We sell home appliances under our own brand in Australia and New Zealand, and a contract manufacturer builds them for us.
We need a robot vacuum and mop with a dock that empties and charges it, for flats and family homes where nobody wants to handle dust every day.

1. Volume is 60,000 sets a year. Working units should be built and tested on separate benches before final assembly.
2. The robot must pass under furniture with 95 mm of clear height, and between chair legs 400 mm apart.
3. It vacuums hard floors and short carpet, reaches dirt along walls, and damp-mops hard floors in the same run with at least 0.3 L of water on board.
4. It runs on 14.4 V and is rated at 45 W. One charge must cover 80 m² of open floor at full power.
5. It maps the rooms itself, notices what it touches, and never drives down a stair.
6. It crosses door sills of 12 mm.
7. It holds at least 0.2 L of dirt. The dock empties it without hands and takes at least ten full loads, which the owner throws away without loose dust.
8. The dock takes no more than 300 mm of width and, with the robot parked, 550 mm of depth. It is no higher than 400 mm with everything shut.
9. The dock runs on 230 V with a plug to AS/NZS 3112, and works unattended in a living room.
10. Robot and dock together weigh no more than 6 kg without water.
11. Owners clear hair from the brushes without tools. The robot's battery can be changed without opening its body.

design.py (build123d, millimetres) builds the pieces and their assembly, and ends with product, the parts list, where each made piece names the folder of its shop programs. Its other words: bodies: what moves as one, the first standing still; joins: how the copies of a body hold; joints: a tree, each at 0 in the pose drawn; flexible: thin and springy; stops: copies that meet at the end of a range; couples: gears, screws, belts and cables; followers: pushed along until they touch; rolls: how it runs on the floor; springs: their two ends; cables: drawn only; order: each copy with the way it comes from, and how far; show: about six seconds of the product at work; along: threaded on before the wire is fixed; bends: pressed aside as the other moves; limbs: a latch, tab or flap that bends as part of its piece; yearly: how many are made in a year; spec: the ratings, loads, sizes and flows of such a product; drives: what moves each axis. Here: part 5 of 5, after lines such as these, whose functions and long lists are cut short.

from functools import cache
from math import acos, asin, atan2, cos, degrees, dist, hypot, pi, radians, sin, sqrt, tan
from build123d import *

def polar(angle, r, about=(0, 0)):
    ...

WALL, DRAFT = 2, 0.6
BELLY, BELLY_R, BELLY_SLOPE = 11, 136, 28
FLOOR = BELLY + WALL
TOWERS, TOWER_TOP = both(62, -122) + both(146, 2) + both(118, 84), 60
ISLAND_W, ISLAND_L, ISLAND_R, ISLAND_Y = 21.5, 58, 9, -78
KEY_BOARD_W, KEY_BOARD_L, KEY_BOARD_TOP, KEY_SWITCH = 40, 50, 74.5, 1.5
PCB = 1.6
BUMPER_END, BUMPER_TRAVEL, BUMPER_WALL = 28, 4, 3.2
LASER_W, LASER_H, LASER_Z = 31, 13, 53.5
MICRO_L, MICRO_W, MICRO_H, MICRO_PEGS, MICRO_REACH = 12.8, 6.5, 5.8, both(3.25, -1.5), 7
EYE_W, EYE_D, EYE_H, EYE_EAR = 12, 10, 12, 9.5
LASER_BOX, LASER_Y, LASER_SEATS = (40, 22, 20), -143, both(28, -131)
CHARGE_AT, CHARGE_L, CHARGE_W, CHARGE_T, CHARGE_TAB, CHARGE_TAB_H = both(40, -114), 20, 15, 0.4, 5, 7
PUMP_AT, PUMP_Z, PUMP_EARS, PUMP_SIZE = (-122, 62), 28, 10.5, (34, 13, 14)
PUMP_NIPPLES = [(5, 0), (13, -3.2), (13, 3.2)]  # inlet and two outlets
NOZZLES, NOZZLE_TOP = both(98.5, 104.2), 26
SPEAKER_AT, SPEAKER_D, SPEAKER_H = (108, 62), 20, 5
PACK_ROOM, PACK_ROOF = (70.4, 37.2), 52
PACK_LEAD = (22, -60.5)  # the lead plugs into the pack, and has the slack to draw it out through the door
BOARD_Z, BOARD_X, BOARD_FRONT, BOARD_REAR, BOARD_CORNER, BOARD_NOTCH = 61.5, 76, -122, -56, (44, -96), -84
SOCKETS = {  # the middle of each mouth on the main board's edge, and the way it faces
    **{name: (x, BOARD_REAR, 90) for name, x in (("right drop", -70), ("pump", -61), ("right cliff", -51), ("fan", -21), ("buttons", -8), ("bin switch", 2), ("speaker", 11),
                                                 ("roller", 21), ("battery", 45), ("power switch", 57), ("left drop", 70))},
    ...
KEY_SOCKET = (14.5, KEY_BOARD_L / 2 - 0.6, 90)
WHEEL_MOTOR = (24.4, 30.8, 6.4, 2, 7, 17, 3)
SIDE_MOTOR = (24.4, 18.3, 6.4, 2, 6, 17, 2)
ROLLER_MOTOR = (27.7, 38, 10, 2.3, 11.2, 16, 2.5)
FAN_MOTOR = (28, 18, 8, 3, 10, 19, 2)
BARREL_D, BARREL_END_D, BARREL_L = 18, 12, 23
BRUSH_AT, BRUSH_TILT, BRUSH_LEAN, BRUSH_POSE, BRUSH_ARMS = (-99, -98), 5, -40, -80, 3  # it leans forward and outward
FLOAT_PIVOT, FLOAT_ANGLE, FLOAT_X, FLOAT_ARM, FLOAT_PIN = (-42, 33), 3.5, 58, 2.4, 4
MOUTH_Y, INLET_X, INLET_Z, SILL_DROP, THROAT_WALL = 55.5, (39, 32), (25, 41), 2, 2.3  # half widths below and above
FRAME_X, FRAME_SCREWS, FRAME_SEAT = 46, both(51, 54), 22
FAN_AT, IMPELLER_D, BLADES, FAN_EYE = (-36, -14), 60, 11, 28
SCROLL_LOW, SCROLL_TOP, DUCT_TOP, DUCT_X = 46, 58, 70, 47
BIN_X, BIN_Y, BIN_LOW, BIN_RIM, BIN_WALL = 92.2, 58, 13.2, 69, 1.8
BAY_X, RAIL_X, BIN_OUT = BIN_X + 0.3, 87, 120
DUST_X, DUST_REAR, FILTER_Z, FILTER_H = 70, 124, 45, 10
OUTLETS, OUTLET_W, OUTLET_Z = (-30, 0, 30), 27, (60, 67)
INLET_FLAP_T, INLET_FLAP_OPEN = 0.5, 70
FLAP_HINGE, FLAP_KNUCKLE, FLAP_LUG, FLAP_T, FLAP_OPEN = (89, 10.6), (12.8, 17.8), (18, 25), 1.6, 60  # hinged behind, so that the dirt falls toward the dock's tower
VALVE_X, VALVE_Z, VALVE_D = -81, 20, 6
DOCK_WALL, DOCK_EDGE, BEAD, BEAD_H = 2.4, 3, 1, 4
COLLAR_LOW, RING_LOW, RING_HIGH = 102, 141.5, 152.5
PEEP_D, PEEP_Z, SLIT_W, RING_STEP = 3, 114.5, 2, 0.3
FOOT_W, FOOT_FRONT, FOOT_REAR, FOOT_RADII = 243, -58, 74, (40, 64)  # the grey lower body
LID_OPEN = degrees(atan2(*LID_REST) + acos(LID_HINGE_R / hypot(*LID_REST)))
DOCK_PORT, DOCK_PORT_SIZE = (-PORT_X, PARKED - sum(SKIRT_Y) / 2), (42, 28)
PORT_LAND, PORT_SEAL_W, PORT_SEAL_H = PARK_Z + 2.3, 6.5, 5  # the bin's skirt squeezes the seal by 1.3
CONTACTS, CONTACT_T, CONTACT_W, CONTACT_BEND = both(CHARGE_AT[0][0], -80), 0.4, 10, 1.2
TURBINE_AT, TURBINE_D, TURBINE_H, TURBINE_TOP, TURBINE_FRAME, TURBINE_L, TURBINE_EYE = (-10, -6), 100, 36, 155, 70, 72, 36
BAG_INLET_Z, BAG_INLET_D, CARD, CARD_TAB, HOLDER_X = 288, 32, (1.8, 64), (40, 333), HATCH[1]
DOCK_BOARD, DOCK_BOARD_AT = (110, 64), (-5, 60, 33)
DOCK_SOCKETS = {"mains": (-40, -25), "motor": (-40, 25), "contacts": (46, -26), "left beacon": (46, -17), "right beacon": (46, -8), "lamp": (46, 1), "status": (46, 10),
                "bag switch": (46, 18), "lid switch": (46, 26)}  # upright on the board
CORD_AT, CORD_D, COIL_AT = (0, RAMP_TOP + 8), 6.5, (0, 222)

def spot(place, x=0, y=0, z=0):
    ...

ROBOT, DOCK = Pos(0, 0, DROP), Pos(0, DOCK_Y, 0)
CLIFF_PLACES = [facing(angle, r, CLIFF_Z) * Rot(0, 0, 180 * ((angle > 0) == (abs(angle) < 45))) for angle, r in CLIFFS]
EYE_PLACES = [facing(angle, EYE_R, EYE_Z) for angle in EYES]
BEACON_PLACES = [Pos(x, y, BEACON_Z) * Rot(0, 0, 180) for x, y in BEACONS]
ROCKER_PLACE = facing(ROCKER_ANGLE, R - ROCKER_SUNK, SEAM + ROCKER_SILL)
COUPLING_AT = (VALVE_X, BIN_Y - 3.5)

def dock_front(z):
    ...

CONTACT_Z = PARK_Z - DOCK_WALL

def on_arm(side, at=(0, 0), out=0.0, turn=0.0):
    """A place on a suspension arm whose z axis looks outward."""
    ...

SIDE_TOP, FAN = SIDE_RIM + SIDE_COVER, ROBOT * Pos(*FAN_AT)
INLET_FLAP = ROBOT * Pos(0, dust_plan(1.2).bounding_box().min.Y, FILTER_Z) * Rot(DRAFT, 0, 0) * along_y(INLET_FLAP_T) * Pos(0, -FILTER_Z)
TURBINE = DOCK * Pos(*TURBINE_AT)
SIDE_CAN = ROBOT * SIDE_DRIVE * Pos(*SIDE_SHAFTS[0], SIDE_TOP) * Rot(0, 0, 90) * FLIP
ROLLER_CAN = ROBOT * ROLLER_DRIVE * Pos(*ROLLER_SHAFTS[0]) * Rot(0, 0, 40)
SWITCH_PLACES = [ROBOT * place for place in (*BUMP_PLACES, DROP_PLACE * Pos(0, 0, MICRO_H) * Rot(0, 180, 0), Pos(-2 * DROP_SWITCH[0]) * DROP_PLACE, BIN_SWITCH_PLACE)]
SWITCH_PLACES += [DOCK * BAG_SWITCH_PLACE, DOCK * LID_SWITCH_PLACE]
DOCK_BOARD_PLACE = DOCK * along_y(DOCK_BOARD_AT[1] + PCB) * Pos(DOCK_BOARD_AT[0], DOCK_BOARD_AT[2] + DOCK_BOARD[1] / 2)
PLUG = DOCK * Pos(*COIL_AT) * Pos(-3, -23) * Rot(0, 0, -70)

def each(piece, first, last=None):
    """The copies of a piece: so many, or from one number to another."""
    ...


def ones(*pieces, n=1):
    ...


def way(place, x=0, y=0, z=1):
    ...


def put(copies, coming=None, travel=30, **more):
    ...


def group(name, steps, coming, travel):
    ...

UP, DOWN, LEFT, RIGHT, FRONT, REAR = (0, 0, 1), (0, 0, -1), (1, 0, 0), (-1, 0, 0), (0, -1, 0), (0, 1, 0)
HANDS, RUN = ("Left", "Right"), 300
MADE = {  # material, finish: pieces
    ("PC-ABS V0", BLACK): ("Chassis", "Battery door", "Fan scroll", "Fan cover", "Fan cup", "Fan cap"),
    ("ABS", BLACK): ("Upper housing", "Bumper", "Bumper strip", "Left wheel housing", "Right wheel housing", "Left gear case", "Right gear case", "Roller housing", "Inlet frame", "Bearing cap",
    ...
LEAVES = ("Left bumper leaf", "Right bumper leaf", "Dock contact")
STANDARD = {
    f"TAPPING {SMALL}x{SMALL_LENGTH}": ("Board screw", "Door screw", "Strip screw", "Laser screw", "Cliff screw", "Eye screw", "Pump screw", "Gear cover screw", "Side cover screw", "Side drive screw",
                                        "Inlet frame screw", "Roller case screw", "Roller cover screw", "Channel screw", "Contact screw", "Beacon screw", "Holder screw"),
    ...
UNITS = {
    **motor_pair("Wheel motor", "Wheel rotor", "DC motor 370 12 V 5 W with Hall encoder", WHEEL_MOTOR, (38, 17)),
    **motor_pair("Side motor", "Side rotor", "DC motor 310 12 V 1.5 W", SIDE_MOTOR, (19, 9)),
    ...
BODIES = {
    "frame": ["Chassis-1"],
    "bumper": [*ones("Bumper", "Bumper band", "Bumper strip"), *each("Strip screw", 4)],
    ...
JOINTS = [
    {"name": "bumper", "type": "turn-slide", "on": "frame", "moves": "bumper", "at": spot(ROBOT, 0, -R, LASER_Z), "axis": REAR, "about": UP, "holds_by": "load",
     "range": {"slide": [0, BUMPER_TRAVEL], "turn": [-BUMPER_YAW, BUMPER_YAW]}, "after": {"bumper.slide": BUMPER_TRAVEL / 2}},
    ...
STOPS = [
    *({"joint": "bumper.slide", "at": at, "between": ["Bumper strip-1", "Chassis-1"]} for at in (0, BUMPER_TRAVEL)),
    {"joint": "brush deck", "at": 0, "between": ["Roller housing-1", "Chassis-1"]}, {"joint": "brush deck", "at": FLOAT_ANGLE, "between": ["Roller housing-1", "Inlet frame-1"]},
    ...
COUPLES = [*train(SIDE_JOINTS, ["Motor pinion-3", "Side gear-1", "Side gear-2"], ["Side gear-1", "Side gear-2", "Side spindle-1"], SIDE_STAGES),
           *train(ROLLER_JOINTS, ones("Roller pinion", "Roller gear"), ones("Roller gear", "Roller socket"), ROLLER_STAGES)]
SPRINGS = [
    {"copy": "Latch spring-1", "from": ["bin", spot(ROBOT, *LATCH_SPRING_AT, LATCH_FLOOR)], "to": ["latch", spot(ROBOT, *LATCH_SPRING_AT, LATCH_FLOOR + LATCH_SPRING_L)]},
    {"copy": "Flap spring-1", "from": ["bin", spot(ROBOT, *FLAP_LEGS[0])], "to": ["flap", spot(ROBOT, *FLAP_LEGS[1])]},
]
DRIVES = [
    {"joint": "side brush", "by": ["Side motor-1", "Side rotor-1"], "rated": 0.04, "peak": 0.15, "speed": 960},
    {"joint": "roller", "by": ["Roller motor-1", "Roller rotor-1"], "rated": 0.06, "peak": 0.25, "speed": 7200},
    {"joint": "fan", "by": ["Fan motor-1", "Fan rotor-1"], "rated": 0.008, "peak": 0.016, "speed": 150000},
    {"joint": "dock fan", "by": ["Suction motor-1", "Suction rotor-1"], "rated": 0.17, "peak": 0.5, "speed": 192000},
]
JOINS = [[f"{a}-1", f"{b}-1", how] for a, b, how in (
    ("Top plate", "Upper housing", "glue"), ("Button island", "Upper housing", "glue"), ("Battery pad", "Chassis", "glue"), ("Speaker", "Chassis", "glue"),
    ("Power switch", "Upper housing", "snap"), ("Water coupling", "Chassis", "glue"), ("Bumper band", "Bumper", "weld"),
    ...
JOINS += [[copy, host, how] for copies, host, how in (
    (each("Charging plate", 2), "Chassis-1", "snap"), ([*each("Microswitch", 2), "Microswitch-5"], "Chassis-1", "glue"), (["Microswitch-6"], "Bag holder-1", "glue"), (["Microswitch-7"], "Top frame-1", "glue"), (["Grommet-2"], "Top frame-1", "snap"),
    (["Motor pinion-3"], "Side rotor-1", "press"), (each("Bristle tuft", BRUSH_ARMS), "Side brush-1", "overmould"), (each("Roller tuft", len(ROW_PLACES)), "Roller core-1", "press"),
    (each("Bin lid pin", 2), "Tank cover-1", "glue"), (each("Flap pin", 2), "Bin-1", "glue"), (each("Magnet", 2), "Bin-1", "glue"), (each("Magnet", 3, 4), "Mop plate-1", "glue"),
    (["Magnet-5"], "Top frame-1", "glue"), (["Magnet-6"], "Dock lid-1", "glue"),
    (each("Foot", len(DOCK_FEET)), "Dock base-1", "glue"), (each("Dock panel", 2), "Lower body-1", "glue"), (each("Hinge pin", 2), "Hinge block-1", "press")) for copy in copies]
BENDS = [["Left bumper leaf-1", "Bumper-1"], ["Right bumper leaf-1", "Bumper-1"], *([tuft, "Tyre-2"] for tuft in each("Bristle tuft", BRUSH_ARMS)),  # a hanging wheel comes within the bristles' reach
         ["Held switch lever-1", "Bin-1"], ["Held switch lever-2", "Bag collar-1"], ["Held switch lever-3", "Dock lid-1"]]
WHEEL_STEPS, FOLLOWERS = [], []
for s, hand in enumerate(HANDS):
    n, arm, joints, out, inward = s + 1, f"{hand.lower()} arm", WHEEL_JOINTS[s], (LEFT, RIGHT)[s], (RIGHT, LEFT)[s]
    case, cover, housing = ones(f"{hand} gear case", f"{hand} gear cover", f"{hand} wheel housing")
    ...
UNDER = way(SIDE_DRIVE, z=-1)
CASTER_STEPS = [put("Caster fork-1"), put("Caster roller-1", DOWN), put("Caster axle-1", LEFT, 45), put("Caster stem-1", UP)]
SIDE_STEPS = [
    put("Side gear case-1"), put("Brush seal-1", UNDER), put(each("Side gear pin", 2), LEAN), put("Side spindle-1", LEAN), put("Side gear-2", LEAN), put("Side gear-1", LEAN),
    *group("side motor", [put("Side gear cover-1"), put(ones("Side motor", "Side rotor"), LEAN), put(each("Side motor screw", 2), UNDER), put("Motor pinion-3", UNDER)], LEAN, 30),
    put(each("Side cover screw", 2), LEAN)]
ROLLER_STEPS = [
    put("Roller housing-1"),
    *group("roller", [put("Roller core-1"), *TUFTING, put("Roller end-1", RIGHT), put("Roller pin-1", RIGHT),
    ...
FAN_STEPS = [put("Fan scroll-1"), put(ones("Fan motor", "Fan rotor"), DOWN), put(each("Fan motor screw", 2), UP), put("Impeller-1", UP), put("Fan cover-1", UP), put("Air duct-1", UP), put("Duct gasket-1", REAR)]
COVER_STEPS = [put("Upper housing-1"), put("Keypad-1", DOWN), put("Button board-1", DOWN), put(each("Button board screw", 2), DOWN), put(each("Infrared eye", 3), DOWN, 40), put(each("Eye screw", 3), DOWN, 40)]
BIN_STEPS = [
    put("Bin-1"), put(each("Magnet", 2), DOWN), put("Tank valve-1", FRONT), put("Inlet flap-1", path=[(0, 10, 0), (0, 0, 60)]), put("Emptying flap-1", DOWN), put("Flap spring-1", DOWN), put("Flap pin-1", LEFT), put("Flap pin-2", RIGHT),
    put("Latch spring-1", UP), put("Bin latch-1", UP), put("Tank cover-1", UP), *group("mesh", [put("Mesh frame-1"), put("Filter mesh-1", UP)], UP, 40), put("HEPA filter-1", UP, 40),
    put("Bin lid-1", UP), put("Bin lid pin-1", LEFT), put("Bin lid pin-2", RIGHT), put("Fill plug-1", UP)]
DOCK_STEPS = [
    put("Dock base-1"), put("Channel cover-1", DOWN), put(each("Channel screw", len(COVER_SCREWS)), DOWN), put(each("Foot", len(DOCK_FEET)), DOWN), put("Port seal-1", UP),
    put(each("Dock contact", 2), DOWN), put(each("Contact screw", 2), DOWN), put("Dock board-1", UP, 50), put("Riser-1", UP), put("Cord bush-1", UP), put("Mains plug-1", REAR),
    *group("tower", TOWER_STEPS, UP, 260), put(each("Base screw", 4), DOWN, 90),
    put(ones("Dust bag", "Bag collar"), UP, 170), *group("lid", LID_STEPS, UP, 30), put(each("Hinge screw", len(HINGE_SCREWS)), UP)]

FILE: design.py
ORDER = [
    put("Chassis-1"), put(each("Charging plate", 2), DOWN), *group("caster", CASTER_STEPS, DOWN, 45), put("Retaining ring-1", path=[(-6, 0, 0), (0, 0, 40)]),
    put(each("Cliff sensor", 4), UP, 50), put(each("Cliff screw", 4), UP, 50), *WHEEL_STEPS,
    *group("roller unit", ROLLER_STEPS, UP, 80), put(each("Pivot screw", 2), UP, 60),
    *group("inlet frame", [put("Inlet frame-1"), put("Inlet gasket-1", REAR)], REAR, 120), put(each("Inlet frame screw", 2), UP, 60),
    put("Nose weight-1", UP), put(each("Weight screw", 2), UP), *group("side drive", SIDE_STEPS, UP, 60), put(each("Side drive screw", 2), UP, 50),
    put(each("Fan mount", 3), UP), *group("fan", FAN_STEPS, UP, 60), put(each("Fan screw", 3), UP, 40),
    put("Pump-1", UP, 50), put(each("Pump screw", 2), UP, 50), put("Water coupling-1", UP, 60), put("Speaker-1", UP, 60),
    put(ones("Left bumper leaf", "Right bumper leaf"), UP, 40), put(each("Leaf screw", 2), UP, 40), *(put(ones("Microswitch", "Switch lever", n=n), UP, 45) for n in (1, 2)),
    put(["Microswitch-5", "Held switch lever-1"], UP, 45),
    put("Laser module-1", UP), put(each("Laser screw", 2), UP), put("Main board-1", UP), put(each("Board screw", 4), UP),
    *group("bin", BIN_STEPS, REAR, BIN_OUT), *group("upper housing", COVER_STEPS, UP, 60), put(each("Housing screw", len(TOWERS)), DOWN, 70), put("Power switch-1", way(ROCKER_PLACE, 0, 1, 0)),
    *group("bumper", [put("Bumper-1"), put("Bumper band-1", FRONT, 170)], FRONT, 200), put("Bumper strip-1", DOWN), put(each("Strip screw", 4), DOWN),
    put("Battery pad-1", DOWN, 50), put("Battery-1", DOWN, 50), put("Battery door-1", DOWN), put(each("Door screw", 2), DOWN), put("Top plate-1", UP), put("Button island-1", UP),
    *group("guard", [put("Roller guard-1"), put("Guard lip-1", DOWN)], DOWN, 30),
    *group("side brush", [put(each("Bristle tuft", BRUSH_ARMS)), put("Side brush-1", in_place="poured")], UNDER, 30),
    *group("mop", [put("Mop plate-1"), put(each("Magnet", 3, 4), UP), put("Mop pad-1", DOWN)], DOWN, 20),
    *group("dock", DOCK_STEPS, REAR, 100)]


def copies_of(steps):
    return [copy for step in steps for copy in (copies_of(step["steps"]) if "steps" in step else step["put"]) if not copy.startswith("@")]


BODIES["dock"] = [copy for copy in copies_of(DOCK_STEPS) if copy not in BODIES["dock lid"] + BODIES["dock fan"]]


# Cables and hoses


def ends(place, at, heading, spread=None):
    """Where a lead leaves a part and which way; a pair of wires leaves it so far to either side."""
    shifts = [Vector(spread) * side for side in (-1, 1)] if spread else [Vector()]
    return [(Vector(spot(place, *(Vector(at) + shift))), Vector(way(place, *heading))) for shift in shifts]


def socket(name, spread=0, aside=0, high=2.4):
    x, y, angle = SOCKETS[name]
    return ends(ROBOT * Pos(x, y, BOARD_Z + PCB + high) * Rot(0, 0, angle), (0, aside, 0), LEFT, spread and (0, spread, 0))


def dock_socket(name, spread=0, aside=0, high=5.7):
    x, z = DOCK_SOCKETS[name]
    return ends(DOCK_BOARD_PLACE, (x + aside, z, PCB + high), UP, spread and (spread, 0, 0))


def tags(place, motor):
    """The two solder tags at a motor's tail."""
    return ends(place, (0, 0, -motor[1] - 2), DOWN, (0, motor[0] / 2 - 4, 0))


def headings(points):
    """At each inner point a lead heads midway between the way it came and the way it goes."""
    return [((b - a).normalized() + (c - b).normalized()).normalized() for a, b, c in zip(points, points[1:], points[2:])]


def cables(d, finishes, firsts, lasts, route, frame, body, last_body=None):
    """One cable, or a pair side by side, from end to end through the places of a route."""
    middle = [firsts[0][0], *(Vector(spot(frame, *at)) for at in route), lasts[0][0]]
    across, shifts = firsts[-1][0] - firsts[0][0], []
    for heading in headings(middle):
        across -= heading * across.dot(heading)
        shifts.append(across.normalized() * (d / 2 + 0.1) if len(firsts) > 1 else across)
    if (lasts[-1][0] - lasts[0][0]).dot(across) < 0:
        lasts = lasts[::-1]
    for finish, side, (first, leaving), (last, arriving) in zip(finishes, (-1, 1), firsts, lasts):
        points = [first, *(at + side * shift for at, shift in zip(middle[1:], shifts)), last]
        bodies = [body] * (len(points) - 1) + [last_body or body]
        yield {"d": d, "finish": finish, "through": [[on, tuple(at), tuple(heading)] for on, at, heading in zip(bodies, points, [leaving, *headings(points), -arriving])]}


PAIR, SERIAL, MAINS, SHEATH, HOSE = ("red plastic", "black plastic"), ("yellow plastic", "white plastic"), ("brown plastic", "blue plastic"), ("black plastic",), ("clear",)
PUMP = ROBOT * Pos(*PUMP_AT, PUMP_Z)
# A switch's leads go to its common terminal, under the lever's root, and to the normally open one in the middle
TERMINALS = [ends(place, (-2.5, -MICRO_W / 2 - 2.5, MICRO_H / 2), FRONT, (2.5, 0, 0)) for place in SWITCH_PLACES]
NIPPLES = [ends(PUMP, (*at, PUMP_SIZE[2] + 5), UP) for at in PUMP_NIPPLES]
ROBOT_LEADS = {  # diameter, finishes, ends; a sheathed cable carries all the cores of its plug
    "battery": (3.6, SHEATH, socket("battery", high=4), ends(ROBOT, (PACK_LEAD[0] - 8, PACK_LEAD[1], PACK_ROOF - 3.4), (sqrt(0.5), 0, sqrt(0.5)))),
    "power switch": (2, PAIR, socket("power switch", 2, high=4), ends(ROBOT * ROCKER_PLACE, (0, -17, 6.4), FRONT, (3.5, 0, 0))),
    **{f"{hand} wheel": (2.6, SHEATH, socket(f"{hand} wheel"), ends(on_arm(s, turn=180 * s - 45), (0, 16, -WHEEL_MOTOR[1] - 3.6), REAR)) for s, hand in enumerate(("left", "right"))},
    "roller": (1.4, PAIR, socket("roller", 1.25, high=3), tags(ROLLER_CAN, ROLLER_MOTOR)),
    "side brush": (1, PAIR, socket("side brush", 1), tags(SIDE_CAN, SIDE_MOTOR)),
    "fan": (2.6, SHEATH, socket("fan"), ends(FAN, (0, 4 - FAN_MOTOR[0] / 2, SCROLL_LOW - FAN_MOTOR[1] - 1.4), FRONT)),
    "pump": (1, PAIR, socket("pump", 0.75, high=1.9), ends(PUMP, (-PUMP_SIZE[0] / 2, 0, PUMP_SIZE[2] / 2), RIGHT, (0, 2.5, 0))),
    "speaker": (0.9, PAIR, socket("speaker", 0.6), ends(ROBOT, (*SPEAKER_AT, FLOOR + SPEAKER_H), UP, (2, 0, 0))),
    "buttons": (1.6, SHEATH, socket("buttons"), ends(ROBOT, (KEY_SOCKET[0], ISLAND_Y + KEY_SOCKET[1], KEY_BOARD_TOP + 1.5), REAR)),
    **{name: (0.9, finishes, socket("laser", 0.6, 1.25 * side), ends(ROBOT, (8 - 1.25 * side, LASER_Y + LASER_BOX[1] / 2, LASER_Z - 2), REAR, (0.6, 0, 0)))
       for name, finishes, side in (("laser", PAIR, -1), ("laser data", SERIAL, 1))},
    **{name: (1.4, [finish], socket("charging", aside=aside), ends(ROBOT, (x - aside * (CHARGE_L - CHARGE_T) / 2, y, BELLY + CHARGE_TAB_H), UP))
       for name, finish, aside, (x, y) in zip(("charge plus", "charge minus"), PAIR, (-1, 1), CHARGE_AT)},
    **{name: (0.9, PAIR, socket(name, 0.6), at) for name, at in zip(("left bumper", "right bumper", "left drop", "right drop", "bin switch"), TERMINALS)},
    **{name: (1.5, SHEATH, socket(name), ends(ROBOT * place, (0, 0, 4), UP)) for name, place in zip(("front left cliff", "front right cliff", "left cliff", "right cliff"), CLIFF_PLACES)},
    **{name: (1.5, SHEATH, socket(name), ends(ROBOT * place, (0, -EYE_D / 2, 3 - EYE_H), FRONT)) for name, place in zip(("left eye", "right eye", "wall eye"), EYE_PLACES)},
    "suction hose": (3.5, HOSE, ends(ROBOT, (*COUPLING_AT, VALVE_Z + 9), UP), NIPPLES[0]),
    **{name: (3.5, HOSE, nipple, ends(ROBOT, (*at, NOZZLE_TOP), UP)) for name, nipple, at in zip(("left hose", "right hose"), NIPPLES[1:], NOZZLES)},
}
CARRIERS = {"left wheel": "left arm", "right wheel": "right arm", "roller": "brush deck"}  # of the motors that move
CORD_END = (CORD_AT[0], DOCK_BOARD_AT[1], CORD_AT[1])
DOCK_LEADS = {
    **{name: (2.2, [finish], dock_socket("mains", aside=4 * side, high=22.2), ends(DOCK * Pos(1.2 * side), CORD_END, FRONT)) for name, finish, side in zip(("live", "neutral"), MAINS, (-1, 1))},
    **{name: (2.2, [finish], dock_socket("motor", aside=4 * side, high=22.2), ends(TURBINE, (*polar(angle, 27.5), TURBINE_TOP - TURBINE_H - TURBINE_L + 9), DOWN))
       for name, finish, side, angle in zip(("motor live", "motor neutral"), MAINS, (-1, 1), (180, 120))},
    **{name: (1.4, [finish], dock_socket("contacts", aside=aside), ends(DOCK, (x, y + 5, CONTACT_Z - CONTACT_T - 0.5), REAR))
       for name, finish, aside, (x, y) in zip(("contact plus", "contact minus"), PAIR, (-1, 1), CONTACTS[::-1])},
    **{name: (1.5, SHEATH, dock_socket(name), ends(DOCK * place, (0, -EYE_D / 2, 3 - EYE_H), FRONT)) for name, place in zip(("left beacon", "right beacon"), BEACON_PLACES)},
    "lamp": (0.9, PAIR, dock_socket("lamp", 1), ends(DOCK, (0, dock_front(PEEP_Z) + DOCK_WALL + 1, PEEP_Z), REAR, (1.2, 0, 0))),
    "status": (0.9, PAIR, dock_socket("status", 1), ends(DOCK, (0, dock_front(RING_LOW) + 7, (RING_LOW + RING_HIGH) / 2), REAR, (0, 0, 1.2))),
    **{name: (0.9, PAIR, dock_socket(name, 1), at) for name, at in zip(("bag switch", "lid switch"), TERMINALS[5:])},
}

# The leads to the upper housing lie in loops, so that it can be held 110 above the chassis while they are plugged in. So do those of the dock's tower.
ROBOT_ROUTES = {
    "suction hose": [(-91, 50, 71)],
    "left hose": [(-91, 47, 67), (-51, 40, 56), (40, 37, 55), (95, 54, 56)],
    "right hose": [(-102, 95, 74)],
    "battery": [(59, -11, 66), (30, -6, 75), (28, -52, 60), (22, -59, 56)],
    "left wheel": [(95, -39, 71)],
    "right wheel": [(-95, -40, 71)],
    "buttons": [(-16, -21, 72), (-13, 13, 73), (3, 19, 73), (17, 6, 74)],
    "front left cliff": [(46, -135, 40)],
    "front right cliff": [(-44, -135, 41)],
    "left cliff": [(144, -48, 57)],
    "right cliff": [(-129, -29, 63), (-139, -27, 60)],
    "left eye": [(16, -141, 67), (2, -134, 73), (24, -100, 76), (49, -102, 75), (54, -114, 69), (39, -130, 54)],
    "right eye": [(-21, -134, 68), (-3, -123, 72), (-13, -92, 70), (-41, -89, 71), (-51, -107, 68), (-38, -131, 53)],
    "wall eye": [(-65, -102, 66), (-88, -112, 70), (-104, -97, 76), (-93, -75, 73), (-81, -71, 57), (-86, -76, 45)],
    "charge plus": [(59, -116, 40)],
    "charge minus": [(68, -114, 55), (41, -112, 48), (-26, -111, 51), (-45, -113, 34)],
    "power switch": [(47, -5, 75), (54, 36, 72), (85, 52, 66), (113, 54, 48)],
    "roller": [(20, -18, 57)],
    "fan": [(-16, -46, 64), (-5, -42, 52), (-14, -44, 26)],
    "laser data": [(35, -128, 63), (12, -125, 53)],
    "laser": [(32, -128, 64), (13, -126, 54)],
    "side brush": [(-75, -83, 75)],
    "pump": [(-70, -33, 68), (-107, 22, 75)],
    "speaker": [(23, -24, 66), (82, 39, 53)],
    "left bumper": [(67, -116, 57)],
    "right bumper": [(-58, -111, 62), (-67, -116, 55)],
    "left drop": [(107, -26, 67)],
    "right drop": [(-94, -33, 70), (-107, -25, 67)],
    "bin switch": [(49, 11, 63), (73, 33, 50), (79, 42, 37)],
}
DOCK_ROUTES = {
    "live": [(-40, 25, 36), (-17, 30, 29)],
    "neutral": [(-33, 26, 38), (-17, 27, 33), (-2, 45, 28)],
    "motor live": [(-66, 3, 80), (-82, -15, 43), (-59, -12, 25)],
    "motor neutral": [(-55, 7, 79), (-70, -1, 40), (-48, 10, 22)],
    "left beacon": [(34, -17, 43), (47, -28, 27), (63, -10, 22), (63, 0, 43), (55, -19, 63)],
    "right beacon": [(40, 11, 46), (19, -22, 27), (-16, -26, 21), (-52, -11, 35), (-59, -15, 55)],
    "contact plus": [(22, -1, 34), (2, -37, 20), (-9, -45, 12)],
    "contact minus": [(26, 6, 38), (4, -33, 27), (4, -45, 13)],
    "bag switch": [(37, 28, 77), (38, -24, 64), (56, -27, 78), (59, 23, 92), (59, 35, 105), (62, 32, 174), (66, 36, 198), (66, 63, 287)],
    "lid switch": [(36, 23, 86), (42, -26, 84), (64, -24, 94), (61, 24, 95), (60, 33, 103), (62, 31, 162), (72, 36, 226), (77, 39, 288), (77, 44, 324), (79, 38, 329)],
    "lamp": [(35, 16, 64), (39, -27, 58), (60, -15, 60), (69, 30, 74), (62, 32, 102), (43, -11, 108), (24, -47, 106)],
    "status": [(31, 11, 60), (42, -28, 61), (55, -29, 73), (69, 25, 86), (63, 29, 110), (41, -34, 136), (28, -49, 141)],
}
# The mains cord, 1.4 m long, lies coiled on the floor behind the tower
COIL = [(*polar(angle, 96 - (angle + 30) / 21, COIL_AT), CORD_D / 2 + 0.25) for angle in range(-30, 871, 45)]
CORD_ROUTE = [(0, FOOT_REAR + 8, CORD_AT[1]), (1, 100, CORD_AT[1]), (14, 127, 21), (56, 140, 5), *COIL, (-51, 206, 6)]

# Supply: the 14.4 V pack (10 A) through an 8 A fuse and the power switch, on 10 A plugs, to the main board. All loads at their limits take 7.2 A.
#   The dock's contacts (24 V 0.83 A) reach the charger (0.74 A, 16.8 V) through the charging plates. Pack and dock each feed 5 V 2 A and 3.3 V 0.8 A through a diode.
# Wheel motors and roller motor: a DRV8870 bridge each (1 A, 1 A and 2.2 A limits). Each wheel's lead also carries its Hall encoder. A shorted bridge is the brake.
# Side brush (0.5 A): a MOSFET with a shunt that reveals a jam, and a resettable fuse. Pump (5 V 0.2 A): a MOSFET.
#   The pump has the only JST ZH plug (1.5 pitch, 1 A), so its lead can't be swapped with the side brush's (JST PH, 14.4 V).
# Fan: its own driver, fed 14.4 V 2 A; its four-core lead also carries the speed command and the tacho line.
#   A shunt behind the battery's plug shows the total, and the controller slows the fan to hold it at 45 W.
# Inputs, each on a lead of its own: laser (two wires for 5 V, two for its serial line), four cliff sensors, two dock receivers, wall sensor, two bumper switches, bin switch, buttons.
# Stop: the controller stops the bridges on a signal from a wheel-drop switch or cliff sensor, and the power switch cuts all drives. The speaker has its own amplifier.
# Dock: 230 V through a 6.3 A fuse to a 24 V 0.9 A module, and through a relay to the suction motor (4 A). Its controller drives two beacons, the homing lamp
#   and the status light from 5 V. It knows a robot by its load on the contacts, then switches on 24 V, and closes the relay if the bag and lid switches are both pressed.
CABLES = [
    *(cable for name, route in ROBOT_ROUTES.items() for cable in cables(*ROBOT_LEADS[name], route, ROBOT, "frame", CARRIERS.get(name))),
    *(cable for name, route in DOCK_ROUTES.items() for cable in cables(*DOCK_LEADS[name], route, DOCK, "dock")),
    *cables(CORD_D, ["black rubber"], ends(DOCK, CORD_END, REAR), ends(PLUG, (0, -14, 9), FRONT), CORD_ROUTE, DOCK, "dock"),
]

product = {
    "name": "Robot vacuum and mop with auto-empty dock",
    "yearly": 60000,
    "pieces": {
        **{name: {"folder": name.lower().replace(" ", "_"), "material": material, "finish": finish, **({"flexible": True} if name in LEAVES else {})} for (material, finish), names in MADE.items() for name in names},
        **{name: {"bought": standard} for standard, names in STANDARD.items() for name in names},
        **UNITS,
    },
    "bodies": BODIES,
    "joins": JOINS,
    "joints": JOINTS,
    "stops": STOPS,
    "couples": COUPLES,
    "followers": FOLLOWERS,
    "springs": SPRINGS,
    "bends": BENDS,
    "limbs": [{"name": "inlet flap", "of": "Inlet flap-1", "box": [[-FRAME_X, 0, -1], [FRAME_X, INLET_Z[1] + 0.5, 2]], "at": spot(INLET_FLAP, 0, INLET_Z[1] + 0.5), "axis": LEFT, "range": [0, INLET_FLAP_OPEN]}],
    "drives": DRIVES,
    "rolls": {"along": FRONT, "wheels": [["left wheel", "Tyre-1"], ["right wheel", "Tyre-2"]]},
    "cables": CABLES,
    "order": ORDER,
    "show": [
        {"move": {"roll": RUN, "dock": RUN, "caster roller": degrees(2 * RUN / BARREL_D), "side brush": 720, "roller": 1440, "fan": -3600, "inlet flap": INLET_FLAP_OPEN}, "seconds": 2, "steady": True},
        {"move": {"bumper.slide": BUMPER_TRAVEL, "brush deck": FLOAT_ANGLE}, "seconds": 0.3},
        {"move": {"bumper.slide": 0, "brush deck": 0, "inlet flap": 0, "roll": 0, "dock": 0, "caster roller": 0, "side brush": 1440, "roller": 2880, "fan": -7200}, "seconds": 2},
        {"move": {"dock fan": -3600, "flap": FLAP_OPEN}, "seconds": 0.6},
        {"move": {"flap": 0, "dock lid": -LID_OPEN}, "seconds": 0.8},
        {"move": {"dock lid": 0}, "seconds": 0.6},
    ],
    "spec": {"grams": 2850 + 2600, "volts": 14.4, "watts": 45, "flows": [
        {"of": "air", "in": spot(ROBOT, 0, MOUTH_Y - 8, sum(INLET_Z) / 2), "out": spot(ROBOT, 0, DUST_REAR - 20, sum(INLET_Z) / 2), "open": {"inlet flap": INLET_FLAP_OPEN}, "bore": 12},  # from the roller to the bin
        {"of": "air", "in": spot(ROBOT, 0, BIN_Y + 10, sum(OUTLET_Z) / 2), "out": spot(ROBOT, FAN_AT[0] + 8, FAN_AT[1], SCROLL_TOP + WALL / 2), "bore": 5},  # from the filter to the fan
        {"of": "air", "in": spot(DOCK, *DOCK_PORT, PORT_LAND + 2), "out": spot(DOCK, HOLDER_X + 6, 0, BAG_INLET_Z), "bore": 12},  # from the ramp's port to the bag
    ]},
}
